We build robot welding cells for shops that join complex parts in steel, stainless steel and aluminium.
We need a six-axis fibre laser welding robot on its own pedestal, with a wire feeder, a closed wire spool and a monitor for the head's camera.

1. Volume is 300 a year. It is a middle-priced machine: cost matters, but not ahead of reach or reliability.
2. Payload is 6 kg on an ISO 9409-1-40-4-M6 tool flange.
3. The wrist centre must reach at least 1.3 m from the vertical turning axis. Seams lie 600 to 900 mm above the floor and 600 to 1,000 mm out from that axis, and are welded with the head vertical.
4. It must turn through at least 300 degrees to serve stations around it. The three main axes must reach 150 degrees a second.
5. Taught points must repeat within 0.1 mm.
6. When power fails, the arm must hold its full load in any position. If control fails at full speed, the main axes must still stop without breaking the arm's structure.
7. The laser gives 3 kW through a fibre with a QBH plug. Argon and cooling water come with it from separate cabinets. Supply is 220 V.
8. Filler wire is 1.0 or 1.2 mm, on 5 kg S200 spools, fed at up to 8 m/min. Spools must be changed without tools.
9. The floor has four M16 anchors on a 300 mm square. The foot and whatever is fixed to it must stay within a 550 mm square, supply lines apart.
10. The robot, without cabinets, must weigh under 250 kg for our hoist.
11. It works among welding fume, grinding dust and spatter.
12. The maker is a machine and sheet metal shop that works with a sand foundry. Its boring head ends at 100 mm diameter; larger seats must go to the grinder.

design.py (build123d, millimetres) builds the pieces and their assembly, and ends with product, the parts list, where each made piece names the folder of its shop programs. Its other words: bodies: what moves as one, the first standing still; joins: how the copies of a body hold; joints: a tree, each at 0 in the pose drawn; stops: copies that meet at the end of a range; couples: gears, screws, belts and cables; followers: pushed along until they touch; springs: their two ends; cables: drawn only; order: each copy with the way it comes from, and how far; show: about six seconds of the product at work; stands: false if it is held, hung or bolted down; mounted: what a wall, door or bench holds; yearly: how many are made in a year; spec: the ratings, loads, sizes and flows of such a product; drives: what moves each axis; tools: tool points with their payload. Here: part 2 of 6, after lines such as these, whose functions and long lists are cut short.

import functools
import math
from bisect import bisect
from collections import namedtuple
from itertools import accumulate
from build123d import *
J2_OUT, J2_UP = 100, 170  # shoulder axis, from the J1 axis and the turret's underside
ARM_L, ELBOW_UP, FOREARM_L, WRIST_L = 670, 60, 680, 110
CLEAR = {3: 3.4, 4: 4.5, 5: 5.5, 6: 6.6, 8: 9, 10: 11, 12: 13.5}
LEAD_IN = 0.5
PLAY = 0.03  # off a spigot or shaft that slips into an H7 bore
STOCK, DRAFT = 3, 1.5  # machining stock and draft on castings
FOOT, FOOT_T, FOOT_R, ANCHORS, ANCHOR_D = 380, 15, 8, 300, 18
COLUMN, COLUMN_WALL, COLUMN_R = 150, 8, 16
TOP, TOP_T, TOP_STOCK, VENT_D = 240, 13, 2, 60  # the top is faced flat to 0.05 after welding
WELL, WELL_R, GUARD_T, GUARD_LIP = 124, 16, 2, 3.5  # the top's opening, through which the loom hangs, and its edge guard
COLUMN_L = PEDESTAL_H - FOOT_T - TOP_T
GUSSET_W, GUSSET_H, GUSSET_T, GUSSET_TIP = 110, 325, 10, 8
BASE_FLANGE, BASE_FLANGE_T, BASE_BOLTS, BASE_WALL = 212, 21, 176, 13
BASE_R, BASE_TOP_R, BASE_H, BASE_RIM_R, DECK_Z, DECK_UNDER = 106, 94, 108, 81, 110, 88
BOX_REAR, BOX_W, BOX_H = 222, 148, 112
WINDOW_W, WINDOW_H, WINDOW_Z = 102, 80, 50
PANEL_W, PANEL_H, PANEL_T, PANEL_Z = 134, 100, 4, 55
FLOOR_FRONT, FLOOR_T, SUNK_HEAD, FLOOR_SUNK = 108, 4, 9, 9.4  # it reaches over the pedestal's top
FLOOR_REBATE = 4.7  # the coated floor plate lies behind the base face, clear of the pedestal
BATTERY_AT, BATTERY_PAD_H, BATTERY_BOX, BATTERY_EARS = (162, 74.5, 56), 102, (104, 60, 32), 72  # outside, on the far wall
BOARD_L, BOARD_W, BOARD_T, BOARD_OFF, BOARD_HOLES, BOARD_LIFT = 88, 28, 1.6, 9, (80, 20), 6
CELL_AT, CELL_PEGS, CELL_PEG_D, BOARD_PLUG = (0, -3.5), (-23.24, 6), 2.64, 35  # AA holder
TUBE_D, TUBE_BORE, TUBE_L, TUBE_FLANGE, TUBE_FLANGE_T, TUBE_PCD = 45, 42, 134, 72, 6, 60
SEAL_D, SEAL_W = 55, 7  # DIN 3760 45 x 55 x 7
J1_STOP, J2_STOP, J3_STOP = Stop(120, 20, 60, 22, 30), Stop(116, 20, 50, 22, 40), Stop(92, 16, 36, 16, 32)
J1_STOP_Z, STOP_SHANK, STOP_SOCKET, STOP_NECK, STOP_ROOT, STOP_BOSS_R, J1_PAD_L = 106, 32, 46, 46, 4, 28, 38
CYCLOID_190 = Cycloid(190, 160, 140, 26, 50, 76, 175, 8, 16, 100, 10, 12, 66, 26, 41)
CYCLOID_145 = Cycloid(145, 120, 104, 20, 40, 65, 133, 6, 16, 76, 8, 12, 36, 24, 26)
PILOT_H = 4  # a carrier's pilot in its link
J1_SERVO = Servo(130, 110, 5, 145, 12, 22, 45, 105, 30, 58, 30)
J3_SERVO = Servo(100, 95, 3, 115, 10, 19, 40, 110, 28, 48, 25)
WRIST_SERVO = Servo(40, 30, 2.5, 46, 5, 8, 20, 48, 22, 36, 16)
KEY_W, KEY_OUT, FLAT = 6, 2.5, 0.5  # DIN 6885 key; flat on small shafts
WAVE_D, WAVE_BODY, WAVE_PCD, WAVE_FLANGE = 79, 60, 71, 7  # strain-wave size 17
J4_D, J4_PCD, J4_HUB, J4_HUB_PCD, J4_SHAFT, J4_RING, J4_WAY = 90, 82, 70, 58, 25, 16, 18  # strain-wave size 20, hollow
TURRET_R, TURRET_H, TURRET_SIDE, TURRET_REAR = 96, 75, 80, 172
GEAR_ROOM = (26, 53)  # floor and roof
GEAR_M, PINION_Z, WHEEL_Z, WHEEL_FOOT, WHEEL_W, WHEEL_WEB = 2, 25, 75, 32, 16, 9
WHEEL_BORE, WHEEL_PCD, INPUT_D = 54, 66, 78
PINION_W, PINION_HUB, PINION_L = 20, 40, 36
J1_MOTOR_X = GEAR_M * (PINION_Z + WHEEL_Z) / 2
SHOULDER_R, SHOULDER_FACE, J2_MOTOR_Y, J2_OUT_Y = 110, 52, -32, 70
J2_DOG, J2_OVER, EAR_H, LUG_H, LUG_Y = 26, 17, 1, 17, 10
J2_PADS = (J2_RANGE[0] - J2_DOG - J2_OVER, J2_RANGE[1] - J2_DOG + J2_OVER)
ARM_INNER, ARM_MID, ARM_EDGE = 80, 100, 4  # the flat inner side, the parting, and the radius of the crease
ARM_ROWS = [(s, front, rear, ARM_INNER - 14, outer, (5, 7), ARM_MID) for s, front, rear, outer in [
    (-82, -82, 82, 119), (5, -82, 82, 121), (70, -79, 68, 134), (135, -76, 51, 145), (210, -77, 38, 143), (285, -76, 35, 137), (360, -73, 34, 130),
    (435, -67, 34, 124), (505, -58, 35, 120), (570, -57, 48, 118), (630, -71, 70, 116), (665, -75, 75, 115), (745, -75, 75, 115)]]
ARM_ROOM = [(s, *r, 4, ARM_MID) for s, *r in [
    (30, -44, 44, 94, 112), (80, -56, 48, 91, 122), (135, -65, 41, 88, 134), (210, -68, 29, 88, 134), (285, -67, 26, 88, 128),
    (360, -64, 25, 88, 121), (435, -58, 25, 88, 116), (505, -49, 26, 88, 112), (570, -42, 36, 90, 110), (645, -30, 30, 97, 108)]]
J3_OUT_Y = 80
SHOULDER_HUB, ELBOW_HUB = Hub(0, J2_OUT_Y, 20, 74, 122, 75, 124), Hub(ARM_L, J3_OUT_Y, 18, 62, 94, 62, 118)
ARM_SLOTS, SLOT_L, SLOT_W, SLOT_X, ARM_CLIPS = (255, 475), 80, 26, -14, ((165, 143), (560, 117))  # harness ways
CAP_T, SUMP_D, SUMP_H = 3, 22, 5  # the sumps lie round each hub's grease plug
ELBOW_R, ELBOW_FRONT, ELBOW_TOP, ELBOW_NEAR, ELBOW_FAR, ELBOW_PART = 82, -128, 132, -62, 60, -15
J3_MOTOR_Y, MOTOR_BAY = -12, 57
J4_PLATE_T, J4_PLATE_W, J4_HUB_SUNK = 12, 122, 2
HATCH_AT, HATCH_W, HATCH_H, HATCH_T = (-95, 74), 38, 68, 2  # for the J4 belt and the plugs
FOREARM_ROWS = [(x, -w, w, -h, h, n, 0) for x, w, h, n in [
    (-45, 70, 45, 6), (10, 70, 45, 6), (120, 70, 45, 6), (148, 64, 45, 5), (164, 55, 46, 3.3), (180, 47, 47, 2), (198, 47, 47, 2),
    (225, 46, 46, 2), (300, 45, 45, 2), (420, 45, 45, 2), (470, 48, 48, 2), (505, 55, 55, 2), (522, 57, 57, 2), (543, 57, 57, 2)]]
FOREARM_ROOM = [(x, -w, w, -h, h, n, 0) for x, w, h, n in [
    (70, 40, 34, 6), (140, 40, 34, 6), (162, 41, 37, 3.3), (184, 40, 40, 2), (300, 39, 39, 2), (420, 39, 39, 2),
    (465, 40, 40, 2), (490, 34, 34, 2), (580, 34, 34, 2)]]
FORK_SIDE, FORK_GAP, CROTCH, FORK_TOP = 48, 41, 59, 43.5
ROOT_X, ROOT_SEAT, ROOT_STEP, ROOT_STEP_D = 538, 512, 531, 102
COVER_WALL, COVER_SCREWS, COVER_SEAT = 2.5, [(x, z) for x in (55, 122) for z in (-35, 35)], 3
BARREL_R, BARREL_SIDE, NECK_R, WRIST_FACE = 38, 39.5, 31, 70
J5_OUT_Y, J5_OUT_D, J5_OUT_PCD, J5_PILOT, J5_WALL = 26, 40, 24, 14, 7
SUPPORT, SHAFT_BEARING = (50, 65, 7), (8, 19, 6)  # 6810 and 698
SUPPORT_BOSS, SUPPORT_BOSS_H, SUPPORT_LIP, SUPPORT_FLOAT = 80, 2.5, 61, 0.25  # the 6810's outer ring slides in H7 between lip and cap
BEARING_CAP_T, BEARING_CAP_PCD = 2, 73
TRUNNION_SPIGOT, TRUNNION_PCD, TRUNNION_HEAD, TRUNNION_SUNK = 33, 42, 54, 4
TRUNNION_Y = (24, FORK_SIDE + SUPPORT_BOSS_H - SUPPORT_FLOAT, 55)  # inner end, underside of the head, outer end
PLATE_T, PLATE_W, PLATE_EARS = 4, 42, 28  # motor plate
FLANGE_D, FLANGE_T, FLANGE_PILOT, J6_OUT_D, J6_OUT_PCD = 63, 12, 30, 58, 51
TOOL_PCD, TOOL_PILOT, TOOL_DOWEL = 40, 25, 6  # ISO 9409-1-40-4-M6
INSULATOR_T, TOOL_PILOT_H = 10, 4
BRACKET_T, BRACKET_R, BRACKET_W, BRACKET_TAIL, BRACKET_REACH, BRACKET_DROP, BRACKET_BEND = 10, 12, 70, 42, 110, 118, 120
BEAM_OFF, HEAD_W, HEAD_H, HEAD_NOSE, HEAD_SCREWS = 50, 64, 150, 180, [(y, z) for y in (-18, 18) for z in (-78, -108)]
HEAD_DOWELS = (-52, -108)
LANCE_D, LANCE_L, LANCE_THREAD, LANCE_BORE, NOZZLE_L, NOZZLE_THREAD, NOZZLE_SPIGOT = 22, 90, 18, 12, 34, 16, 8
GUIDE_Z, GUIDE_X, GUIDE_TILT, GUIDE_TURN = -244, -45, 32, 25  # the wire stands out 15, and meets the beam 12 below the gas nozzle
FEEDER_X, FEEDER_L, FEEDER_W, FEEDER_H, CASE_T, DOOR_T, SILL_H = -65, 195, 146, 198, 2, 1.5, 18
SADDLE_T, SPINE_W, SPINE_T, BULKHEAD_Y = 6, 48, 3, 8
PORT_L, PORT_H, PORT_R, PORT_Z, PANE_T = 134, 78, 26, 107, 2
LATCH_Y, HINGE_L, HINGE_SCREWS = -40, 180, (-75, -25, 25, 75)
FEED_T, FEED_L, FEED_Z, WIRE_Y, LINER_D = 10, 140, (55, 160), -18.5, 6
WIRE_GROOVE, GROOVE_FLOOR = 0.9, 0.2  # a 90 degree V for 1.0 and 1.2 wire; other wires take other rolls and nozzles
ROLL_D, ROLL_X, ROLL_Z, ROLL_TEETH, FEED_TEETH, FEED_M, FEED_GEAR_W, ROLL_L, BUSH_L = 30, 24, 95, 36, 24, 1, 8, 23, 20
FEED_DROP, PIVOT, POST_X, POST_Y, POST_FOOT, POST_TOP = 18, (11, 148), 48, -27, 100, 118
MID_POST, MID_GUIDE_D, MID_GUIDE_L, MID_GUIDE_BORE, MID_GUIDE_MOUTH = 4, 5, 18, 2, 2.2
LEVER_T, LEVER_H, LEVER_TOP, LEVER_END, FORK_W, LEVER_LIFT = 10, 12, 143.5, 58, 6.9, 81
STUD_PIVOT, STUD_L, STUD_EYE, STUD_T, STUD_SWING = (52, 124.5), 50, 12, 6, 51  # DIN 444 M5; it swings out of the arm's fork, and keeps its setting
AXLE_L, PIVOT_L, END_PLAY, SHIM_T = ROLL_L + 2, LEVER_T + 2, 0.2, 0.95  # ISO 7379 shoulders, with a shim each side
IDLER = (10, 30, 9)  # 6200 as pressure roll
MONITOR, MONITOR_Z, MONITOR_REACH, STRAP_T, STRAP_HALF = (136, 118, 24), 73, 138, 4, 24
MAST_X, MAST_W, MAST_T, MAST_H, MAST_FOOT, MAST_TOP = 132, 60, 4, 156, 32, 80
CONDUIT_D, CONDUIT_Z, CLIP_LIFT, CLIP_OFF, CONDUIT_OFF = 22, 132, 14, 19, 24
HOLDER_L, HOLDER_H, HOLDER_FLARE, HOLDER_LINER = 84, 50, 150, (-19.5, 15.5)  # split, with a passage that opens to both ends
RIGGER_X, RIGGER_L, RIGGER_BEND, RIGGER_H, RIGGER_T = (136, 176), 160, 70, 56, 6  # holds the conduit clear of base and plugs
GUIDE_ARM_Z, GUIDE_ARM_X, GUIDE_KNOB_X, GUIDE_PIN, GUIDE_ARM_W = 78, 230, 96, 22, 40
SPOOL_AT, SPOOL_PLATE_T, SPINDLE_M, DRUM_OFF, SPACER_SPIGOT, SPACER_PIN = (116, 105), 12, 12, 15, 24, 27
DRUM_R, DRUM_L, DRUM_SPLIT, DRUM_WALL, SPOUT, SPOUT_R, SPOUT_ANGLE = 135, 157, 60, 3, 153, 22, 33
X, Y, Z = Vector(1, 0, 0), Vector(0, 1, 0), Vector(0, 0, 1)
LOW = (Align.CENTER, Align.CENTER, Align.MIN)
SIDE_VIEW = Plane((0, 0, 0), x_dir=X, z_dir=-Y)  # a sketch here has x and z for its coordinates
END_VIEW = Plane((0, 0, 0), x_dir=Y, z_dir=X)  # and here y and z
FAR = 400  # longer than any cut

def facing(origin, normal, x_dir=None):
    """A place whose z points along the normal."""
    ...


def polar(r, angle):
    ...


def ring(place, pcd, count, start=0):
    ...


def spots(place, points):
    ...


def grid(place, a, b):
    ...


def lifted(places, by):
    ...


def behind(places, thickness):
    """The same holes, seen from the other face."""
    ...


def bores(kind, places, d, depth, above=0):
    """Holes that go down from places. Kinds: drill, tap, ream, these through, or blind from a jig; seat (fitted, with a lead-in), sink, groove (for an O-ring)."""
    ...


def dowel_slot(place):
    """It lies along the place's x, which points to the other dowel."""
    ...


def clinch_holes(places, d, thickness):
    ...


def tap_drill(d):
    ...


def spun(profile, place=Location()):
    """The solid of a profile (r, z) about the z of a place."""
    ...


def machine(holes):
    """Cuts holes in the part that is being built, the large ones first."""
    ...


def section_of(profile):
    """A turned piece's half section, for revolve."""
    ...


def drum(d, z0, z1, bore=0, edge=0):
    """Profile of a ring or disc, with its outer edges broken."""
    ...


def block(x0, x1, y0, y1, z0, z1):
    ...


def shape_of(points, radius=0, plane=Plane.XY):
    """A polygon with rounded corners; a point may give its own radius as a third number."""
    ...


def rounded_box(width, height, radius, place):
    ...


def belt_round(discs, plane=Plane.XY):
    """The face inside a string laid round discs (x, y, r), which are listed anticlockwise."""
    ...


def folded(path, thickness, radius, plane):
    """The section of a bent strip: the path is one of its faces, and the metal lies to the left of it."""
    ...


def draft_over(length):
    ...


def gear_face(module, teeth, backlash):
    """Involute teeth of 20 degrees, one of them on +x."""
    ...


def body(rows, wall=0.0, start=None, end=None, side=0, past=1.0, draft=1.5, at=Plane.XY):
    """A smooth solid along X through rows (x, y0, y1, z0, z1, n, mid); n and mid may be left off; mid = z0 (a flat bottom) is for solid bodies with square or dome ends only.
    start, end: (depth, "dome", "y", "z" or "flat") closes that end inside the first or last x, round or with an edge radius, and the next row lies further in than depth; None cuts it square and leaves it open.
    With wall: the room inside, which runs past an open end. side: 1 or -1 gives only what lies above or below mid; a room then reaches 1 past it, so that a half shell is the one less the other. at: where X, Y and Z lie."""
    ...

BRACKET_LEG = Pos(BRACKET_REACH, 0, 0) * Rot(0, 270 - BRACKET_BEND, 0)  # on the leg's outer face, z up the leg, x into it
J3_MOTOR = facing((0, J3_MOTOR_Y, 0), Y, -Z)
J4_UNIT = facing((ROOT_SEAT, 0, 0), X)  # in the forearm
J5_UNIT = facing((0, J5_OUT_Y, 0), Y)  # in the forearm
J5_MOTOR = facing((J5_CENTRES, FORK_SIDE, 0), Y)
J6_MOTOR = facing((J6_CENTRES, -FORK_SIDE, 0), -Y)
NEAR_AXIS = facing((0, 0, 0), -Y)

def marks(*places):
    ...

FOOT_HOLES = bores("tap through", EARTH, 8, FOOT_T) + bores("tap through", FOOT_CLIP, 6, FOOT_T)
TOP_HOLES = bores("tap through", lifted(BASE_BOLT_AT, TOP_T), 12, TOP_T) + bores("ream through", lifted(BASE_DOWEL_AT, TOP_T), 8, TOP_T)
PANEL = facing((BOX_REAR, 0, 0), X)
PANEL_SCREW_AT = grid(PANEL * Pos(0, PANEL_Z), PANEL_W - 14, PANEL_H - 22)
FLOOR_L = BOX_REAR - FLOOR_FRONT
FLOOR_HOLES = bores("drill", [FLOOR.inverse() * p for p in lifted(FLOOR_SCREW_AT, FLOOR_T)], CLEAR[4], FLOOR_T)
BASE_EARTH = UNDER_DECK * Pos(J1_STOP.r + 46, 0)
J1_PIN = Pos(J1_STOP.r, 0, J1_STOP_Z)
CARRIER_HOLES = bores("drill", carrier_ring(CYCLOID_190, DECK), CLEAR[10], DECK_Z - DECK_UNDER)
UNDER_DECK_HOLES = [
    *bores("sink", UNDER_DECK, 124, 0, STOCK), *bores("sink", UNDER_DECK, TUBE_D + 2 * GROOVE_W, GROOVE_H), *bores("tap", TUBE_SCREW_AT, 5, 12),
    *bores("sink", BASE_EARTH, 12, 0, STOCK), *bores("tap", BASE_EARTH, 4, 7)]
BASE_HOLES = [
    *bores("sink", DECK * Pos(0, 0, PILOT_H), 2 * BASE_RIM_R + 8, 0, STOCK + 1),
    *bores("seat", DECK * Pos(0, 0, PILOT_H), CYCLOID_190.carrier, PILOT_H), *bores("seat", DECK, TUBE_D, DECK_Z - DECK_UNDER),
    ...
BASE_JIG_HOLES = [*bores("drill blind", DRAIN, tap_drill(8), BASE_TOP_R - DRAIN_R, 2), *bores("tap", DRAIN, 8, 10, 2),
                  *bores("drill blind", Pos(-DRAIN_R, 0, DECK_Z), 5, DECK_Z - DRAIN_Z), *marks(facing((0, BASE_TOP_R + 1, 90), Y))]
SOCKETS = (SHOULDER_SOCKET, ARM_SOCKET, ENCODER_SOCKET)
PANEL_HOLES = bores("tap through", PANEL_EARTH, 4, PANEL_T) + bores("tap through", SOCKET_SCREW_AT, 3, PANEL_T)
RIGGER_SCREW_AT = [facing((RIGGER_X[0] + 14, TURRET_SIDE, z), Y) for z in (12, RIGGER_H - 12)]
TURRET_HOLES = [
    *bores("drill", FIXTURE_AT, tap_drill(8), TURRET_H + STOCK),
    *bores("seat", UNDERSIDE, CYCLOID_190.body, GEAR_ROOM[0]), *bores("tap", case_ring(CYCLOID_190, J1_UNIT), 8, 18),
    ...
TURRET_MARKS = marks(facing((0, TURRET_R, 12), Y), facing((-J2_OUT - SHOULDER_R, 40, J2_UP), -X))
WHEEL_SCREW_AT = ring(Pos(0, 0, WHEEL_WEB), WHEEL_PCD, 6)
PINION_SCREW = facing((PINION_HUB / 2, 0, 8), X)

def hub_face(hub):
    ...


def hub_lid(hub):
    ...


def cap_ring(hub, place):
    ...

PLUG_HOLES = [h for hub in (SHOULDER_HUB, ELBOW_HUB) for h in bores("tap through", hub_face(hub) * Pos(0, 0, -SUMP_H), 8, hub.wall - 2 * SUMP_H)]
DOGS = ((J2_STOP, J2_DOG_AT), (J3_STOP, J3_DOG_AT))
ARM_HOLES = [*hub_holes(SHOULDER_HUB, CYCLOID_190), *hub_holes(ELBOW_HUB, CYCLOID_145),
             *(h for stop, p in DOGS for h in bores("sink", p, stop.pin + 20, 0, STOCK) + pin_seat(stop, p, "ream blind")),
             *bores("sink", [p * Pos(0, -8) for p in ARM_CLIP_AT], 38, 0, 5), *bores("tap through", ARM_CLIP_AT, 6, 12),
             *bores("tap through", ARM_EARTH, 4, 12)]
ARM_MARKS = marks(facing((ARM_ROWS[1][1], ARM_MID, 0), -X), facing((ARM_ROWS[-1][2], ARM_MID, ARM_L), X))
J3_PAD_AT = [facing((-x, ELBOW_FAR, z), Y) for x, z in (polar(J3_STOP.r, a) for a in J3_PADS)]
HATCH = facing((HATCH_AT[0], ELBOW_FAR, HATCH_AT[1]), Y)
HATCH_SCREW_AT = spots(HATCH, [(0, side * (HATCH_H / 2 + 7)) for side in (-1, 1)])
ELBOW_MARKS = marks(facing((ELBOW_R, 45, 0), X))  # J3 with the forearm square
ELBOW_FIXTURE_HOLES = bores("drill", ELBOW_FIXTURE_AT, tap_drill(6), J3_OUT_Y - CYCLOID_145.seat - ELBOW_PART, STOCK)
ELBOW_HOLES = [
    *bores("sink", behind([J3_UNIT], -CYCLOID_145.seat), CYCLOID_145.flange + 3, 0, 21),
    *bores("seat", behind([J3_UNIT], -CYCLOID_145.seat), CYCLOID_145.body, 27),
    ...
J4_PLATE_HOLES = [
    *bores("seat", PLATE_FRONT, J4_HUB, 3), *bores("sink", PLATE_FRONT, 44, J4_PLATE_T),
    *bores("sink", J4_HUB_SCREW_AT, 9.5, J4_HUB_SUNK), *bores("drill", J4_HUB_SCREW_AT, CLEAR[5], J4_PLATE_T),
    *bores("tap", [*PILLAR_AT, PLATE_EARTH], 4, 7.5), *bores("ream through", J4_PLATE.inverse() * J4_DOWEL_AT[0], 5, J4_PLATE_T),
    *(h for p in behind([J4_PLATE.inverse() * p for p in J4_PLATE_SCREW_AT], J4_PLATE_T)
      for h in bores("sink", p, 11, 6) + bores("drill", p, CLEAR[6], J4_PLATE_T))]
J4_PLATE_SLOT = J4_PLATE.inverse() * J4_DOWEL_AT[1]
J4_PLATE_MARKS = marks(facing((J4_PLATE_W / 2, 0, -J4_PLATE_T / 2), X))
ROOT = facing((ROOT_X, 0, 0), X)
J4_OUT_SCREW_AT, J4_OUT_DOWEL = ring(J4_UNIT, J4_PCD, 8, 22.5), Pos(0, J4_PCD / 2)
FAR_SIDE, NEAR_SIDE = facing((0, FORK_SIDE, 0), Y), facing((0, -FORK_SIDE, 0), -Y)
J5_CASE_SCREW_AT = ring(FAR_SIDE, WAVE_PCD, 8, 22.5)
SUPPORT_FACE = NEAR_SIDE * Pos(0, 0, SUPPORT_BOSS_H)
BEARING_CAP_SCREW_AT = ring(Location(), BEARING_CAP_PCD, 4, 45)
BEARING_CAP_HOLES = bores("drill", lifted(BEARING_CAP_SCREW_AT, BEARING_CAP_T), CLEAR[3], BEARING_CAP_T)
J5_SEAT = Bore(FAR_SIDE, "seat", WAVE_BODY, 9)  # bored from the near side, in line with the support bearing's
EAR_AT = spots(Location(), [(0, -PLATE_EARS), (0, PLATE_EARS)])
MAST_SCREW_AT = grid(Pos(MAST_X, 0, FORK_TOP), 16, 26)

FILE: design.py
FOREARM_HOLES = [
    *bores("seat", ROOT, J4_D, ROOT_X - ROOT_SEAT), *bores("tap", J4_OUT_SCREW_AT, 4, 11), J5_SEAT, *bores("tap through", J5_CASE_SCREW_AT, 4, 8),
    *bores("seat", SUPPORT_FACE, SUPPORT[1], SUPPORT[2] + 2 * SUPPORT_FLOAT), *bores("sink", SUPPORT_FACE, SUPPORT_LIP, 11),
    *bores("tap through", [SUPPORT_FACE * p for p in BEARING_CAP_SCREW_AT], 3, 10),
    *bores("tap through", [m * e for m in (J5_MOTOR, J6_MOTOR) for e in EAR_AT], 4, 12),
    *(h for side in (FAR_SIDE, NEAR_SIDE)
      for h in bores("tap through", spots(side, COVER_SCREWS[:2]), 4, 12) + bores("tap", spots(side, COVER_SCREWS[2:]), 4, 9)),
    *bores("tap through", MAST_SCREW_AT, 5, 11), *bores("ream", J4_UNIT * J4_OUT_DOWEL, 4, 8)]
FOREARM_MARKS = marks(facing((ROOT_STEP - 6, FOREARM_ROWS[-1][2], 0), Y), facing((0, -(FORK_SIDE + FORK_GAP) / 2, -FORK_TOP), -Z))

# ---- Wrist
BARREL_FAR, BARREL_NEAR = facing((0, BARREL_SIDE, 0), Y), facing((0, -BARREL_SIDE, 0), -Y)
WRIST_END = facing((-WRIST_FACE, 0, 0), -X)
J5_OUT_DOWEL, *J5_OUT_SCREW_AT = ring(facing((0, J5_OUT_Y - J5_WALL, 0), -Y), J5_OUT_PCD, 8)
TRUNNION_SCREW_AT = ring(BARREL_NEAR, TRUNNION_PCD, 4, 45)
J6_CASE_SCREW_AT = ring(WRIST_END, WAVE_PCD, 8, 22.5)
WRIST_HOLES = [
    *bores("sink", BARREL_FAR, WAVE_BODY + 2, BARREL_SIDE - J5_OUT_Y - 2), *bores("sink", J5_UNIT * Pos(0, 0, 2), J5_OUT_D + 1, 2),
    *bores("drill", behind(J5_OUT_SCREW_AT, J5_WALL), CLEAR[4], J5_WALL), *bores("ream through", behind([J5_OUT_DOWEL], J5_WALL), 4, J5_WALL),
    *bores("seat", BARREL_NEAR, TRUNNION_SPIGOT, BARREL_SIDE + J5_OUT_Y - J5_WALL),
    *bores("ream through", NEAR_AXIS * Pos(0, 0, J5_WALL - J5_OUT_Y), J5_PILOT, J5_WALL),  # in line with the trunnion's seat
    *bores("tap", TRUNNION_SCREW_AT, 4, 11), *bores("seat", WRIST_END, 56, 9), *bores("sink", WRIST_END, 30, WRIST_FACE - 10),
    *bores("tap", J6_CASE_SCREW_AT, 4, 9.5)]
MITRE_PLUG_AT = [facing((0, -8, side * BARREL_R), side * Z) for side in (-1, 1)]  # grease in and out
WRIST_JIG_HOLES = [*bores("drill", MITRE_PLUG_AT, tap_drill(6), BARREL_R - TRUNNION_SPIGOT / 2 + 1, 1), *bores("tap", MITRE_PLUG_AT, 6, 9, 1),
                   *marks(facing((0, -30, -BARREL_R), -Z), facing((6 - WRIST_FACE, 0, -WAVE_D / 2), -Z))]  # J5 straight, and J6
TRUNNION_HEAD_AT = ring(Pos(0, 0, TRUNNION_Y[2]), TRUNNION_PCD, 4, 45)
TRUNNION_JACK_AT = ring(Pos(0, 0, TRUNNION_Y[2]), TRUNNION_PCD, 2)  # two of its own screws lift the trunnion off its sealant
TRUNNION_HOLES = [*bores("sink", TRUNNION_HEAD_AT + TRUNNION_JACK_AT, 8, TRUNNION_SUNK),
                  *bores("drill", TRUNNION_HEAD_AT, CLEAR[4], TRUNNION_Y[2] - BARREL_SIDE),
                  *bores("tap through", lifted(TRUNNION_JACK_AT, -TRUNNION_SUNK), 4, TRUNNION_Y[2] - TRUNNION_SUNK - BARREL_SIDE)]
TOOL_SCREW_AT = ring(Location(), TOOL_PCD, 4, 45)
TOOL_DOWEL_AT, J6_OUT_DOWEL = Pos(TOOL_PCD / 2, 0), Pos(-TOOL_PCD / 2, 0)
FLANGE_SCREW_AT = [Pos(*polar(J6_OUT_PCD / 2, quarter + side)) for quarter in range(0, 360, 90) for side in (-20, 20)]
FLANGE_HOLES = [*bores("tap through", TOOL_SCREW_AT, 6, FLANGE_T), *bores("ream through", TOOL_DOWEL_AT, TOOL_DOWEL, FLANGE_T),
                *bores("ream through", J6_OUT_DOWEL, 4, FLANGE_T), *bores("sink", FLANGE_SCREW_AT, 6, 4), *bores("drill", FLANGE_SCREW_AT, CLEAR[3], FLANGE_T)]
FLANGE_MARKS = marks(facing((-FLANGE_D / 2, 0, -FLANGE_T / 2), -X))
INSULATOR_HOLES = bores("drill", lifted(TOOL_SCREW_AT, INSULATOR_T), CLEAR[6], INSULATOR_T) + bores("ream through",
    lifted([TOOL_DOWEL_AT], INSULATOR_T), TOOL_DOWEL, INSULATOR_T)
HEAD_SCREW_AT = [facing((BEAM_OFF, y, z), X) for y, z in HEAD_SCREWS]
HEAD_DOWEL_AT = [facing((BEAM_OFF, 0, z), X) for z in HEAD_DOWELS]
ON_LEG = BRACKET_LEG * Pos(-BEAM_OFF, 0, 0)
BRACKET_HOLES = [*bores("drill", lifted(TOOL_SCREW_AT, BRACKET_T), CLEAR[6], BRACKET_T), *bores("ream through", Pos(0, 0, BRACKET_T), TOOL_PILOT, BRACKET_T),
                 *bores("ream through", lifted([TOOL_DOWEL_AT], BRACKET_T), TOOL_DOWEL, BRACKET_T),
                 *bores("drill", behind([ON_LEG * p for p in HEAD_SCREW_AT], 0), CLEAR[6], BRACKET_T),
                 *bores("ream through", behind([ON_LEG * HEAD_DOWEL_AT[0]], 0), 5, BRACKET_T)]
BRACKET_SLOT = ON_LEG * HEAD_DOWEL_AT[1] * Rot(180, 0, 90)
WIRE_GUIDE = Pos(GUIDE_X, 0, 0) * Rot(0, -GUIDE_TILT, 0)  # in its clamp
CLAMP_SCREW_AT = [facing((LANCE_D / 2 + 7, 0, 0), X), facing((GUIDE_X, -10, 0), -Y)]

# ---- Wire feeder
CASE_SIDE, CASE_TOP = FEEDER_W / 2, FEEDER_H - DOOR_T
WIRE_Z = ROLL_Z + ROLL_D / 2 - WIRE_GROOVE / 2
FEED_FACE = facing((0, BULKHEAD_Y - FEED_T, 0), -Y)
ROLL_AT = spots(FEED_FACE, [(-ROLL_X, ROLL_Z), (ROLL_X, ROLL_Z)])
PIVOT_AT = spots(FEED_FACE, [(-PIVOT[0], PIVOT[1]), PIVOT])
SHIM_AT = ROLL_AT + PIVOT_AT + lifted(lifted(ROLL_AT, AXLE_L) + lifted(PIVOT_AT, PIVOT_L), END_PLAY - SHIM_T)
IDLER_Z = ROLL_Z + (ROLL_D + IDLER[1]) / 2
FEED_AXIS = FEED_FACE * Pos(0, ROLL_Z - FEED_DROP)
FEED_SCREW_AT, FEED_SCREW_SUNK = spots(FEED_FACE, [(-56, 70), (56, 70), (-29, 152), (29, 152)]), 5.5
FEED_MOTOR_SCREW_AT = spots(FEED_AXIS, [(-24, -12), (24, -12), (0, 47)])
LEVER_Y = BULKHEAD_Y - FEED_T - 1 - LEVER_T / 2
STUD_PIVOT_AT = spots(FEED_FACE, [(-STUD_PIVOT[0], STUD_PIVOT[1]), STUD_PIVOT])
STUD_AT = [Pos(side * STUD_PIVOT[0], LEVER_Y, STUD_PIVOT[1]) for side in (-1, 1)]
STUD_OFF = BULKHEAD_Y - FEED_T - LEVER_Y - STUD_T / 2
MID_GUIDE = facing((0, WIRE_Y, WIRE_Z), X)
LINER_AT = [facing((side * FEED_L / 2, WIRE_Y, WIRE_Z), side * X) for side in (-1, 1)]
FEED_HOLES = [*bores("tap through", ROLL_AT + PIVOT_AT, 6, FEED_T), *bores("tap through", STUD_PIVOT_AT, 4, FEED_T),
              *bores("sink", FEED_SCREW_AT, 10, FEED_SCREW_SUNK), *bores("drill", FEED_SCREW_AT + FEED_MOTOR_SCREW_AT, CLEAR[5], FEED_T),
              *bores("seat", FEED_AXIS, 20, FEED_T), *bores("tap through", LINER_AT, 8, 22),
              *bores("ream through", MID_GUIDE * Pos(0, 0, MID_POST), MID_GUIDE_D, 2 * MID_POST)]
LEVER_HOLES = bores("ream through", Pos(*PIVOT, LEVER_T / 2), 8, LEVER_T) + bores("tap through", Pos(ROLL_X, IDLER_Z, LEVER_T / 2), 10, LEVER_T)
SILL_SCREW_AT = [facing((x, -CASE_SIDE, 11), -Y) for x in HINGE_SCREWS]
DOOR_SCREW_AT = [facing((x, -CASE_SIDE, SILL_H + 10), -Y) for x in HINGE_SCREWS]
PANE_SCREW_AT = grid(facing((0, -CASE_SIDE, PORT_Z), -Y), PORT_L, PORT_H)
COVER_SILL_AT = [facing((x, CASE_SIDE, 11), Y) for x in HINGE_SCREWS[::3]]
COVER_TOP_AT = [Pos(x, 17, CASE_TOP) for x in HINGE_SCREWS[::3]]
MONITOR_TOP = MONITOR_Z + MONITOR[1] / 2
STRAP_SCREW_AT = spots(facing((-FEEDER_L / 2, 0, MONITOR_TOP + 18), -X), [(-19, 0), (19, 0)])
FRONT_SCREW_AT = [facing((-FEEDER_L / 2, y, z), -X) for y, z in ((WIRE_Y - 15, 82), (WIRE_Y + 15, 82), (58, 155))]  # they close spare threads
CASE_HOLES = clinch_holes(SILL_SCREW_AT + COVER_SILL_AT, 3, CASE_T) + clinch_holes(STRAP_SCREW_AT + FRONT_SCREW_AT, 4, CASE_T)
DOOR_HOLES = clinch_holes(DOOR_SCREW_AT, 3, DOOR_T)
HINGE_AT = (0, -CASE_SIDE - 2.5, SILL_H + 1.5)
GLAND_Y, GLAND_Z = (30, 56), 110  # for a power and a signal lead: in at the rear, and out at the front to the monitor
REAR_GLAND_AT, FRONT_GLAND_AT = ([facing((side * FEEDER_L / 2, y, GLAND_Z), side * X) for y in GLAND_Y] for side in (1, -1))
LATCH = Pos(0, LATCH_Y, FEEDER_H)
SCREEN = facing((-FEEDER_L / 2 - MONITOR_REACH, 0, MONITOR_Z), -X)  # on the monitor's back
MONITOR_SCREW_AT = [Pos(SCREEN.position.X - MONITOR[2] / 2, y, MONITOR_TOP) for y in (-16, 16)]
GUIDE_KNOB = Pos(GUIDE_KNOB_X, 0, GUIDE_ARM_Z)
HOLDER_HALF = MAST_W / 2 - MAST_T
HOLDER_SCREW_AT = [facing((x, -HOLDER_HALF, CONDUIT_Z - 18), -Y) for x in (-20, 20)]
HOLDER_LINER_HOLES = bores("drill", facing((HOLDER_L / 2, HOLDER_LINER[0], CONDUIT_Z + HOLDER_LINER[1]), X), LINER_D + 1, HOLDER_L)
HOLDER_HOLES = bores("drill", behind(HOLDER_SCREW_AT, HOLDER_HALF), CLEAR[5], HOLDER_HALF)
RIGGER_LEG = Pos(RIGGER_X[1], TURRET_SIDE, 0) * Rot(0, 0, RIGGER_BEND)  # x along the leg, on its outer face
RIGGER_CLIP_AT = [RIGGER_LEG * facing((RIGGER_L - 10, 0, z), -Y, -Z) for z in (10, RIGGER_H - 10)]
RIGGER_HOLES = bores("tap through", RIGGER_CLIP_AT, 6, RIGGER_T)

# ---- Spool
SPOOL_PIN = Pos(0, -SPACER_PIN)  # keys spacer and case to the bracket
SPOOL_PLATE_HOLES = [*bores("tap through", Pos(0, 0, SPOOL_PLATE_T), SPINDLE_M, SPOOL_PLATE_T),
                     *bores("ream through", SPOOL_PIN * Pos(0, 0, SPOOL_PLATE_T), 5, SPOOL_PLATE_T)]
SPOUT_FLANK = SPOUT_ANGLE + math.degrees(math.acos((DRUM_R - SPOUT_R) / SPOUT))
LINER_Z = 118


# ======================================================================== Pedestal
def make_foot_plate():
    with BuildPart() as plate:
        with BuildSketch():
            RectangleRounded(FOOT, FOOT, FOOT_R)
            Circle(VENT_D / 2, mode=Mode.SUBTRACT)
            with GridLocations(ANCHORS, ANCHORS, 2, 2):
                Circle(ANCHOR_D / 2, mode=Mode.SUBTRACT)  # for M16 floor anchors
        extrude(amount=FOOT_T)
        machine(FOOT_HOLES)
    return plate.part


def make_column():
    with BuildPart() as tube:
        with BuildSketch():
            RectangleRounded(COLUMN, COLUMN, COLUMN_R)
            RectangleRounded(COLUMN - 2 * COLUMN_WALL, COLUMN - 2 * COLUMN_WALL, COLUMN_R - COLUMN_WALL, mode=Mode.SUBTRACT)
        extrude(amount=COLUMN_L)
    return tube.part


def make_gusset():
    with BuildPart() as gusset:
        with BuildSketch():
            Polygon((0, 0), (GUSSET_W, 0), (GUSSET_W, GUSSET_TIP), (GUSSET_TIP, GUSSET_H), (0, GUSSET_H), align=None)
        extrude(amount=GUSSET_T)
    return gusset.part


def top_blank():
    """As it is welded on, with stock on its face."""
    with BuildPart() as blank:
        with BuildSketch():
            RectangleRounded(TOP, TOP, FOOT_R / 2)
            RectangleRounded(WELL, WELL, WELL_R, mode=Mode.SUBTRACT)
        extrude(amount=TOP_T + TOP_STOCK)
    return blank.part


def make_top_plate():
    with BuildPart() as plate:
        add(top_blank())
        split(bisect_by=Plane.XY.offset(TOP_T), keep=Keep.BOTTOM)
        machine(TOP_HOLES)
    return plate.part


# ======================================================================== Base
@functools.cache
def base_casting():
    """As it leaves the sand, with its stock."""
    with BuildPart() as casting:
        with BuildSketch(Plane.XY.offset(-STOCK)):
            RectangleRounded(BASE_FLANGE, BASE_FLANGE, 18)
        extrude(amount=BASE_FLANGE_T + STOCK, taper=2)
        revolve(section_of([(0, 0), (BASE_R - 2, 0), (BASE_R - 3, BASE_FLANGE_T + 6), (BASE_TOP_R, BASE_H - 6), (BASE_TOP_R - 6, BASE_H),
                            (BASE_RIM_R + 1, BASE_H),
                            (BASE_RIM_R, DECK_Z + PILOT_H + STOCK), (0, DECK_Z + PILOT_H + STOCK)]), Axis.Z)
        with BuildPart():
            extrude(shape_of([(20, -BOX_W / 2), (BOX_REAR + 6, -BOX_W / 2), (BOX_REAR + 6, BOX_W / 2), (20, BOX_W / 2)], 9, Plane.XY.offset(-STOCK)),
                    BOX_H + STOCK, taper=DRAFT)
            fillet(edges().group_by(Axis.Z)[-1], 4)
            with Locations((0, 0, BASE_H - 1)):
                Cylinder(BASE_RIM_R - 3, 10, align=LOW, mode=Mode.SUBTRACT)
        x, y, _ = BATTERY_AT
        half, out = BATTERY_BOX[0] / 2 + 2, y + STOCK + 2
        extrude(shape_of([(x - half, y - 10), (x + half, y - 10), (x + half, out, 4), (x - half, out, 4)], plane=Plane.XY.offset(-STOCK)),
                BATTERY_PAD_H + STOCK, taper=DRAFT)
    return casting.part


@functools.cache
def base_core():
    """The room for the harness, with its print below."""
    half, rear, roof = BOX_W / 2 - BASE_WALL, BOX_REAR - 16, DECK_UNDER - STOCK
    with BuildPart() as core:
        revolve(shape_of([(0, -30), (BASE_R - BASE_WALL - 3, -30), (BASE_R - BASE_WALL - 2, -STOCK), (BASE_TOP_R - BASE_WALL + 1, roof, 6),
                          (0, roof)], plane=Plane.XZ), Axis.Z)
        with BuildPart():
            outline = lambda front: shape_of([(front, -half), (rear, -half), (rear, half), (front, half)], 12, Plane.XY.offset(-STOCK))
            extrude(outline(30), roof - 1, taper=2)
            extrude(outline(30), 27, dir=-Z, taper=2)
            extrude(shape_of([(90, 3.5 - half), (rear - 3.5, 3.5 - half), (rear - 3.5, half - 3.5), (90, half - 3.5)], 9, Plane.XY.offset(roof - 6)),
                    21, taper=2)
            fillet(edges().group_by(Axis.Z)[-1], 4)
        extrude(belt_round([(J1_STOP.r, 0, 17), (BASE_EARTH.position.X, 0, 9)], Plane.XY.offset(roof)), 20, dir=Z, taper=-5,
                mode=Mode.SUBTRACT)  # for the keeper's and the earth screw
        with Locations(J1_PIN * Pos(0, 0, -STOP_SOCKET - 6)):
            Cone(STOP_BOSS_R, STOP_BOSS_R + 4, STOP_SOCKET + 6, align=LOW, mode=Mode.SUBTRACT)  # round the stop pin's socket
    return core.part


def base_window():
    return rounded_box(WINDOW_W, WINDOW_H, 9, facing((BOX_REAR, 0, WINDOW_Z), X))

def make_base():
    with BuildPart() as base:
        add(base_casting())
        add(base_core(), mode=Mode.SUBTRACT)
        split(bisect_by=Plane.XY)
        split(bisect_by=Plane.YZ.offset(BOX_REAR), keep=Keep.BOTTOM)
        add([block(FLOOR_FRONT, FAR, -FAR, FAR, -1, FLOOR_REBATE), block(FLOOR_FRONT, FAR, BATTERY_AT[1], FAR, -1, BOX_H)], mode=Mode.SUBTRACT)
        extrude(base_window(), -24, mode=Mode.SUBTRACT)
        machine(BASE_HOLES + CARRIER_HOLES + UNDER_DECK_HOLES + BASE_JIG_HOLES)
    return base.part


SHANK_R, STOP_R = (STOP_SHANK - 2 * PLAY) / 2, J1_STOP.pin / 2
STOP_PIN_PROFILE = [(0, -STOP_SOCKET), (SHANK_R - 1, -STOP_SOCKET), (SHANK_R, 1 - STOP_SOCKET), (SHANK_R, 0), (STOP_R + 2.5, 0), (STOP_R, STOP_ROOT),
                    (STOP_R, STOP_NECK - 1), (STOP_R - 1, STOP_NECK), (0, STOP_NECK)]


def make_j1_stop_pin():
    """Its neck bends above the base, so that the shank still lifts out."""
    with BuildPart() as pin:
        revolve(section_of(STOP_PIN_PROFILE), Axis.Z)
    return pin.part


def make_connector_plate():
    with BuildPart() as plate:
        with BuildSketch():
            with Locations((0, PANEL_Z)):
                RectangleRounded(PANEL_W, PANEL_H, 5)
            for socket in SOCKETS:
                with Locations((socket.y, socket.z)):
                    Circle(socket.d / 2 + 0.25, mode=Mode.SUBTRACT)
        extrude(amount=PANEL_T)
        machine(PANEL_HOLES + bores("drill", lifted([PANEL.inverse() * p for p in PANEL_SCREW_AT], PANEL_T), CLEAR[5], PANEL_T))
    return plate.part


def make_floor_plate():
    with BuildPart() as plate:
        with BuildSketch():
            RectangleRounded(FLOOR_L - 1, BOX_W, 5)
        extrude(amount=FLOOR_T)
        with Locations(*[hole.place for hole in FLOOR_HOLES]):
            CounterSinkHole(CLEAR[4] / 2, FLOOR_SUNK / 2, counter_sink_angle=90)
    return plate.part


def battery_shell(inset=0):
    """The battery cover as a solid; with an inset, the room in it."""
    length, width, depth = BATTERY_BOX
    with BuildPart() as shell:
        extrude(rounded_box(length - 2 * inset, width - 2 * inset, 7 - inset, Location()), depth - inset, taper=2)
        fillet(edges().group_by(Axis.Z)[-1], 4.5 - inset)
        if not inset:
            with BuildSketch():
                SlotOverall(BATTERY_EARS + 12, 14, rotation=90)
                with GridLocations(1, BATTERY_EARS, 1, 2):
                    Circle(CLEAR[4] / 2, mode=Mode.SUBTRACT)
            extrude(amount=COVER_SEAT)
    return shell.part


def make_battery_cover():
    """The cell is changed under it with the drives on."""
    with BuildPart() as cover:
        add(battery_shell())
        add(battery_shell(COVER_WALL), mode=Mode.SUBTRACT)
    return cover.part


def make_battery_board():
    with BuildPart() as board:
        Box(BOARD_L, BOARD_W, BOARD_T, align=LOW)
        with Locations((0, 0, BOARD_T)), GridLocations(*BOARD_HOLES, 2, 2):
            Hole(3.2 / 2)
        with Locations((*CELL_AT, BOARD_T)), Locations(CELL_PEGS, -Vector(CELL_PEGS)):
            Hole(CELL_PEG_D / 2)
    return board.part


TUBE_PROFILE = [(TUBE_BORE / 2 + 1, -TUBE_FLANGE_T), (TUBE_FLANGE / 2 - 0.5, -TUBE_FLANGE_T), (TUBE_FLANGE / 2, 0.5 - TUBE_FLANGE_T),
                (TUBE_FLANGE / 2, 0), ((TUBE_D - PLAY) / 2, 0),
                ((TUBE_D - PLAY) / 2, TUBE_L - 2), (TUBE_D / 2 - 0.7, TUBE_L), (TUBE_BORE / 2 + 1, TUBE_L), (TUBE_BORE / 2, TUBE_L - 1),
                (TUBE_BORE / 2, 1 - TUBE_FLANGE_T)]
TUBE_HOLES = bores("drill", ring(facing((0, 0, -TUBE_FLANGE_T), -Z), TUBE_PCD, 3), CLEAR[5], TUBE_FLANGE_T)


def make_cable_tube():
    with BuildPart() as tube:
        revolve(section_of(TUBE_PROFILE), Axis.Z)
        machine(TUBE_HOLES)
    return tube.part


# ======================================================================== Turret
def both_ways(face, near, far):
    """A face in the parting plane, drawn toward -y and +y with draft."""
    return [extrude(face, amount, dir=way, taper=DRAFT) for amount, way in ((near, -Y), (far, Y))]


@functools.cache
def turret_casting():
    """The outer body with its stock; it parts at y = 0."""
    top, wide = TURRET_H + STOCK + 1.5, TURRET_R + 2
    fall = draft_over(wide)
    with BuildPart() as casting:
        with BuildSketch(Plane.XY.offset(-10)):
            add(belt_round([(0, 0, TURRET_R), (-J1_STOP.r, 0, J1_STOP.pin - 1)]))
            add(shape_of([(10, -TURRET_SIDE - STOCK), (TURRET_REAR - 3, -TURRET_SIDE - STOCK, 12), (TURRET_REAR, 0),
                          (TURRET_REAR - 3, TURRET_SIDE + STOCK, 12), (10, TURRET_SIDE + STOCK)]))
        extrude(amount=top + 20)
        extrude(shape_of([(-wide, fall - STOCK - 1.5), (0, -STOCK - 1.5), (wide, fall - STOCK - 1.5), (wide, top - fall), (0, top),
                          (-wide, top - fall)], plane=Plane.YZ), FAR, both=True, mode=Mode.INTERSECT)
        with Locations(facing((-J2_OUT, 0, J2_UP), Y)):
            far_r = SHOULDER_R - draft_over(SHOULDER_FACE)
            add(spun([(0, J2_MOTOR_Y - STOCK), (SHOULDER_R - 20, J2_MOTOR_Y - STOCK), (SHOULDER_R - 12, J2_MOTOR_Y + 8), (SHOULDER_R - 2, -14),
                      (SHOULDER_R + 1, 0),
                      (far_r + 1, SHOULDER_FACE - 2), (far_r - 1, SHOULDER_FACE), (0, SHOULDER_FACE)]))
        both_ways(shape_of([(-32, 30), (-26, 104), (-182, 104), (-134, 56), (-122, 30)], plane=SIDE_VIEW), 22, SHOULDER_FACE - 6)  # the neck
        for angle in J2_PADS:  # ears for the stop pads
            (x0, z0), (x1, z1) = polar(SHOULDER_R - 18, angle), polar(J2_STOP.r, angle)
            both_ways(belt_round([(-J2_OUT - x0, J2_UP + z0, 28), (-J2_OUT - x1, J2_UP + z1, 18)], SIDE_VIEW), 8, SHOULDER_FACE + EAR_H)
        both_ways(shape_of([(-J2_OUT + x, J2_UP + SHOULDER_R + z, r) for x, z, r in ((-32, -12, 0), (32, -12, 0), (18, LUG_H, 5), (-18, LUG_H, 5))],
                           plane=SIDE_VIEW), 6, 44)  # lifting lug
    return casting.part


@functools.cache
def turret_cores():
    """The gear room and the J2 bores as cored, with their prints."""
    low, high = GEAR_ROOM[0], GEAR_ROOM[1] - STOCK
    body_r, seat_y = CYCLOID_190.body / 2, J2_OUT_Y - CYCLOID_190.seat
    with BuildPart() as gears:
        revolve(section_of([(0, -35), (body_r - STOCK, -35), (body_r - STOCK, low - 3), (body_r + 2, low - 1), (body_r + 2, high - 1),
                            (body_r - 2, high + 3), (SEAL_D / 2 + 10, high + 3), (SEAL_D / 2 + 6, high), (0, high)]), Axis.Z)
        add(spun([(0, low), (42, low), (46, low + 4), (46, high - 1), (42, high + 3), (33, high + 3), (29, high + 7), (29, TURRET_H + 30),
                  (0, TURRET_H + 30)], Pos(J1_MOTOR_X, 0)))
    with BuildPart() as shoulder:
        add(spun([(0, J2_MOTOR_Y - 30), (28, J2_MOTOR_Y - 30), (29, seat_y - 27), (body_r - 4, seat_y - 27), (body_r - 3, seat_y + 3),
                  (body_r + 4, seat_y + 3),
                  (body_r + 5, SHOULDER_FACE + 25), (0, SHOULDER_FACE + 25)], facing((-J2_OUT, 0, J2_UP), Y)))
    return gears.part, shoulder.part


TURRET_PAD_X, TURRET_FLAT_X = J1_MOTOR_X - J1_SERVO.frame / 2 - 2, 58


def make_turret():
    with BuildPart() as turret:
        add(turret_casting())
        add(turret_cores(), mode=Mode.SUBTRACT)
        split(bisect_by=Plane.XY)
        add(block(TURRET_PAD_X, FAR, -FAR, FAR, TURRET_H, TURRET_H + 10), mode=Mode.SUBTRACT)  # the J1 motor's face
        add([block(TURRET_FLAT_X, FAR, y, y + 20, -1, TURRET_H + 10) for y in (-TURRET_SIDE - 20, TURRET_SIDE)], mode=Mode.SUBTRACT)  # flats for spool, harness and conduit
        machine(TURRET_HOLES + TURRET_MARKS)
    return turret.part


def make_conduit_bracket():
    end = (RIGGER_LEG * Pos(RIGGER_L, 0)).position
    with BuildPart() as strip:
        extrude(folded([(RIGGER_X[0], TURRET_SIDE), (RIGGER_X[1], TURRET_SIDE), (end.X, end.Y)], RIGGER_T, 8, Plane.XY), RIGGER_H, dir=Z)
        machine(RIGGER_HOLES + bores("drill", lifted(RIGGER_SCREW_AT, RIGGER_T), CLEAR[8], RIGGER_T))
    return strip.part


WHEEL_R, PINION_R = GEAR_M * (WHEEL_Z + 2) / 2, GEAR_M * (PINION_Z + 2) / 2
BACKLASH = 0.04 * GEAR_M
WHEEL_PROFILE = [(WHEEL_BORE / 2 + LEAD_IN, 0), (WHEEL_R - 0.5, 0), (WHEEL_R, 0.5), (WHEEL_R, WHEEL_W - 0.5), (WHEEL_R - 0.5, WHEEL_W), (62, WHEEL_W),
                 (60, WHEEL_WEB),
                 (WHEEL_BORE / 2, WHEEL_WEB), (WHEEL_BORE / 2, LEAD_IN)]
WHEEL_HOLES = bores("drill", WHEEL_SCREW_AT, CLEAR[5], WHEEL_WEB)
PINION_PROFILE = [(J1_SERVO.shaft / 2 + LEAD_IN, 0), (PINION_HUB / 2 - 0.5, 0), (PINION_HUB / 2, 0.5), (PINION_HUB / 2, PINION_L - PINION_W),
                  (PINION_R, PINION_L - PINION_W),
                  (PINION_R, PINION_L - 0.5), (PINION_R - 0.5, PINION_L), (J1_SERVO.shaft / 2, PINION_L), (J1_SERVO.shaft / 2, LEAD_IN)]
KEYWAY_TO = J1_SERVO.shaft / 2 + KEY_OUT + 0.3
PINION_HOLES = bores("tap through", PINION_SCREW, 6, PINION_HUB / 2 - KEYWAY_TO + 1)


def toothed(profile, module, teeth, z0, z1, backlash):
    """A gear: its turned blank, cut down to the teeth between z0 and z1."""
    root_r = module * (teeth / 2 - 1.25)
    with BuildPart() as gear:
        revolve(section_of(profile), Axis.Z)
        add(spun(drum(2 * root_r + 6 * module, z0, z1, 2 * root_r - 1)), mode=Mode.SUBTRACT)
        extrude(Pos(0, 0, z0) * (gear_face(module, teeth, backlash) - Face(Wire.make_circle(root_r - 0.5))), z1 - z0, dir=Z)
    return gear.part


def make_centre_gear():
    with BuildPart() as gear:
        add(toothed(WHEEL_PROFILE, GEAR_M, WHEEL_Z, 0, WHEEL_W, BACKLASH))
        machine(WHEEL_HOLES)
    return gear.part


def make_j1_pinion():
    with BuildPart() as pinion:
        add(toothed(PINION_PROFILE, GEAR_M, PINION_Z, PINION_L - PINION_W, PINION_L, BACKLASH))
        add(block(0, KEYWAY_TO, -KEY_W / 2, KEY_W / 2, 0, PINION_L), mode=Mode.SUBTRACT)
        machine(PINION_HOLES)
    return pinion.part


# ======================================================================== Lower arm
ALONG_ARM = Plane((0, 0, 0), x_dir=Z, z_dir=Y)


def boss(place, r, high, slope=4):
    """A cast boss with stock on its face, which reaches down into its wall."""
    return spun([(0, STOCK - 0.5), (r, STOCK - 0.5), (r + high * math.tan(math.radians(slope)), -high), (0, -high)], place)


@functools.cache
def arm_casting():
    with BuildPart() as casting:
        add(body(ARM_ROWS, start=(ARM_ROWS[0][2], "z"), end=(ARM_ROWS[-1][2], "z"), at=ALONG_ARM))
        split(bisect_by=SIDE_VIEW.offset(-ARM_INNER), keep=Keep.BOTTOM)
        fillet(faces().filter_by(Plane.XZ).sort_by(SortBy.AREA)[-1].edges(), ARM_EDGE)
        for hub in (SHOULDER_HUB, ELBOW_HUB):
            add(boss(hub_face(hub) * Pos(0, 0, PILOT_H), hub.pad, ARM_MID - 4 - hub.out_y + PILOT_H))
            add(boss(hub_lid(hub), hub.boss - 1, hub.face - ARM_MID - 4))
            add(spun([(0, -SUMP_H), (SUMP_D / 2, -SUMP_H), (SUMP_D / 2 + 2, 10), (0, 10)], hub_face(hub)), mode=Mode.SUBTRACT)
        add([boss(place, stop.pin / 2 + 7, 14) for stop, place in DOGS])
    return casting.part


@functools.cache
def arm_core():
    """The room for the harness."""
    with BuildPart() as core:
        add(body(ARM_ROOM, at=ALONG_ARM))
        screw_seat = behind([hub_face(ELBOW_HUB)], ELBOW_HUB.wall)[0]
        add(boss(screw_seat, ELBOW_HUB.opening / 2 - 1, ELBOW_HUB.wall), mode=Mode.SUBTRACT)  # under the heads of the J3 carrier's screws
        for hub in (SHOULDER_HUB, ELBOW_HUB):
            floor, r = hub.out_y + hub.wall + STOCK - hub.face, hub.opening / 2 - STOCK
            add(spun([(0, floor - STOCK - SUMP_H), (SUMP_D / 2, floor - STOCK - SUMP_H), (SUMP_D / 2 + 1, floor), (r - 1, floor), (r, 0), (r - 1, 28),
                      (0, 28)], hub_lid(hub)))
        for s in ARM_SLOTS:
            with BuildSketch(Plane(facing((SLOT_X, ARM_MID + 6, s), Y))):
                SlotOverall(SLOT_L, SLOT_W + 2, rotation=90)
            extrude(amount=50, taper=DRAFT)
        add([boss(place, stop.pin / 2 + 7, stop.length - stop.proud + 10, 0) for stop, place in DOGS], mode=Mode.SUBTRACT)
    return core.part


def make_lower_arm():
    with BuildPart() as arm:
        add(arm_casting())
        add(arm_core(), mode=Mode.SUBTRACT)
        machine(ARM_HOLES + PLUG_HOLES + ARM_MARKS)
    return arm.part


def hub_cap(hub):
    with BuildPart() as cap:
        Cylinder(hub.boss, CAP_T, align=LOW)
        machine(bores("drill", cap_ring(hub, Pos(0, 0, CAP_T)), CLEAR[5], CAP_T))
    return cap.part


def make_shoulder_cap():
    return hub_cap(SHOULDER_HUB)


def make_elbow_cap():
    return hub_cap(ELBOW_HUB)


# ======================================================================== Elbow
@functools.cache
def elbow_casting():
    front, top, bay = ELBOW_FRONT - STOCK - 1, ELBOW_TOP + STOCK + 1, MOTOR_BAY
    at_y = lambda y: SIDE_VIEW.offset(-y)
    with BuildPart() as casting:
        extrude(belt_round([(0, 0, ELBOW_R + 2), (-4, top - 14, 14), (front + 3, top - 3, 3), (front + 3, 0, 3)], at_y(ELBOW_PART)),
                ELBOW_FAR - ELBOW_PART, dir=Y, taper=DRAFT)
        loft([shape_of(points, plane=at_y(y)) for y, points in [  # the side that wraps the J3 motor
            (ELBOW_PART, [(front, -2), (-bay, -54), (-bay, bay - 9), (9 - bay, bay), (60, bay), (60, bay + 3), (3, top - 0.5), (front, top - 0.5)]),
            (ELBOW_NEAR + 11, [(front + 1, 1), (-bay - 1, -34), (-bay - 1, bay - 8), (8 - bay, bay + 1), (56, bay + 1), (56, bay + 4), (1, top - 1.5),
                               (front + 1, top - 1.5)]),
            (ELBOW_NEAR, [(front + 1.5, 44), (-bay - 2, 26), (-bay - 2, bay - 7), (7 - bay, bay + 2), (47, bay + 2), (47, bay + 5), (-3, top - 15),
                          (front + 1.5, top - 15)])]], ruled=True)
    return casting.part


@functools.cache
def elbow_core():
    """The room of the J4 drive, with its print at the front."""
    with BuildPart() as core:
        extrude(shape_of([(-48, 22, 20), (48, 22, 20), (48, 125, 26), (-48, 125, 26)], plane=END_VIEW), FAR, both=True)
        extrude(shape_of([(ELBOW_FRONT - 50, 10), (-MOTOR_BAY - 10, 10), (-MOTOR_BAY - 10, MOTOR_BAY + 8, 14), (10, MOTOR_BAY + 8, 6), (10, 100),
                          (-6, 130), (ELBOW_FRONT - 50, 130)], plane=SIDE_VIEW),
                FAR, both=True, mode=Mode.INTERSECT)
        add(spun([(0, -8), (MOTOR_BAY + 5, -8), (MOTOR_BAY + 17, 8), (ELBOW_R - 6, 24), (ELBOW_R, 32), (ELBOW_R, 70), (0, 70)], facing((0, 0, 0), Y)),
            mode=Mode.SUBTRACT)
        add(spun(drum(J3_STOP.pin + 14, PLATE_EARS + 5.5 - ELBOW_FAR, 0), J3_PAD_AT[1]), mode=Mode.SUBTRACT)  # under the rear stop
    return core.part


@functools.cache
def elbow_pocket():
    """The J3 bores as cast."""
    seat_y, r = J3_OUT_Y - CYCLOID_145.seat, CYCLOID_145.body / 2
    return spun([(0, seat_y - 24), (r - 4, seat_y - 24), (r - 3, seat_y + 3), (r + 9, seat_y + 3), (r + 10, ELBOW_FAR + 1), (0, ELBOW_FAR + 1)],
                facing((0, 0, 0), Y))


def motor_recess():
    return rounded_box(J3_SERVO.frame + 6, J3_SERVO.frame + 6, 11, J3_MOTOR)


HATCH_DEPTH = 16


def hatch_window():
    return rounded_box(HATCH_W, HATCH_H, 9, HATCH)


def make_elbow_housing():
    with BuildPart() as housing:
        add(elbow_casting())
        add([elbow_core(), elbow_pocket()], mode=Mode.SUBTRACT)
        split(bisect_by=Plane.YZ.offset(ELBOW_FRONT))
        split(bisect_by=Plane.XY.offset(ELBOW_TOP), keep=Keep.BOTTOM)
        extrude(motor_recess(), ELBOW_PART - J3_MOTOR_Y, mode=Mode.SUBTRACT)
        extrude(hatch_window(), -HATCH_DEPTH, mode=Mode.SUBTRACT)
        machine(ELBOW_HOLES + ELBOW_FIXTURE_HOLES + ELBOW_MARKS)
    return housing.part


def make_hatch_cover():
    with BuildPart() as cover:
        with BuildSketch():
            RectangleRounded(HATCH_W + 10, HATCH_H + 26, 12)
        extrude(amount=HATCH_T)
        machine(bores("drill", lifted([HATCH.inverse() * p for p in HATCH_SCREW_AT], HATCH_T), CLEAR[4], HATCH_T))
    return cover.part


J4_PLATE_OUTLINE = [(side * y, z) for side in (1, -1)
                    for y, z in [(J4_PLATE_W / 2 - 10, -ELBOW_UP), (J4_PLATE_W / 2, -16), (J4_PLATE_W / 2, ELBOW_TOP - ELBOW_UP - 11),
                                                                    (J4_PLATE_W / 2 - 10, ELBOW_TOP - ELBOW_UP)][::side]]


def make_j4_plate():
    with BuildPart() as plate:
        extrude(shape_of(J4_PLATE_OUTLINE, 4), -J4_PLATE_T)
        machine(J4_PLATE_HOLES + J4_PLATE_MARKS)
        extrude(dowel_slot(J4_PLATE_SLOT), -J4_PLATE_T, mode=Mode.SUBTRACT)
    return plate.part


# ======================================================================== Forearm and wrist
@functools.cache
def forearm_casting():
    """Tube and fork in one, with stock on the cheeks and the root; it parts at z = 0."""
    fall = draft_over(50)
    with BuildPart() as casting:
        add(body(FOREARM_ROWS, start=(45, "y")))
        for way, side in ((-1, FORK_SIDE + SUPPORT_BOSS_H + STOCK), (1, FORK_SIDE + STOCK)):
            extrude(shape_of([(way * (side - fall), -50), (way * 90, -50), (way * 90, 50), (way * (side - fall), 50), (way * side, 0)],
                             plane=END_VIEW.offset(-60)), 300, dir=X, mode=Mode.SUBTRACT)
        root = ROOT_X + STOCK + 0.5
        extrude(shape_of([(root - draft_over(60), -60), (root + 10, -60), (root + 10, 60), (root - draft_over(60), 60), (root, 0)], plane=SIDE_VIEW),
                60, both=True, mode=Mode.SUBTRACT)
        with BuildPart(mode=Mode.SUBTRACT):  # the gap in which the wrist swings
            extrude(shape_of([(-60, -50), (CROTCH + 50, -50), (CROTCH, 0, 10), (CROTCH + 50, 50), (-60, 50)], plane=SIDE_VIEW), 60, both=True)
            wide = FORK_GAP + 1
            extrude(shape_of([(-wide, -50), (wide, -50), (FORK_GAP, 0), (wide, 50), (-wide, 50), (-FORK_GAP, 0)], plane=END_VIEW), FAR, both=True,
                    mode=Mode.INTERSECT)
    return casting.part


@functools.cache
def forearm_core():
    """The room for motors and harness."""
    half = WRIST_SERVO.frame / 2 + 1.5
    with BuildPart() as core:
        add(body(FOREARM_ROOM))
        extrude(shape_of([(50, -60), (CROTCH + 66, -60), (CROTCH + 18, -12), (CROTCH + 18, 12), (CROTCH + 66, 60), (50, 60)], plane=SIDE_VIEW), 60,
                both=True, mode=Mode.SUBTRACT)
        for motor in (J5_MOTOR, J6_MOTOR):
            corners = [(sx * (half + 1 - a), sz * (half - b)) for sx, sz, order in ((1, 1, 1), (-1, 1, -1), (-1, -1, 1), (1, -1, -1))
                       for a, b in [(0, 9), (9, 0)][::order]]
            extrude(shape_of(corners, plane=Plane(motor).offset(-14)), 40)
    return core.part


WINDOW_DEPTH = WRIST_SERVO.flange + 2.5  # for the flange and its screws' heads
MAST_PAD = (MAST_FOOT + 4, 2 * FORK_SIDE + 10)


def motor_window(motor):
    return rounded_box(WRIST_SERVO.frame + 5, WRIST_SERVO.frame + 2, 4.5, motor)


def make_forearm():
    with BuildPart() as forearm:
        add(forearm_casting())
        add(forearm_core(), mode=Mode.SUBTRACT)
        with BuildPart(mode=Mode.SUBTRACT):  # the cheeks are faced, round the support bearing's boss
            add([block(-60, 240, y, y + 20, -60, 60) for y in (-FORK_SIDE - 20, FORK_SIDE)])
            add(spun(drum(SUPPORT_BOSS, 0, SUPPORT_BOSS_H), NEAR_SIDE), mode=Mode.SUBTRACT)
        add([block(ROOT_X, ROOT_X + 10, -70, 70, -70, 70), spun(drum(130, ROOT_STEP - ROOT_X, 0, ROOT_STEP_D), ROOT)], mode=Mode.SUBTRACT)
        with Locations((MAST_X, 0, FORK_TOP)):
            Box(*MAST_PAD, 5, align=LOW, mode=Mode.SUBTRACT)
        for motor in (J5_MOTOR, J6_MOTOR):
            extrude(motor_window(motor), -WINDOW_DEPTH, mode=Mode.SUBTRACT)
        machine(FOREARM_HOLES + FOREARM_MARKS)
    return forearm.part


def make_bearing_cap():
    with BuildPart() as cap:
        with BuildSketch():
            Circle(SUPPORT_BOSS / 2)
            Circle(SUPPORT_LIP / 2, mode=Mode.SUBTRACT)
        extrude(amount=BEARING_CAP_T)
        machine(BEARING_CAP_HOLES)
    return cap.part
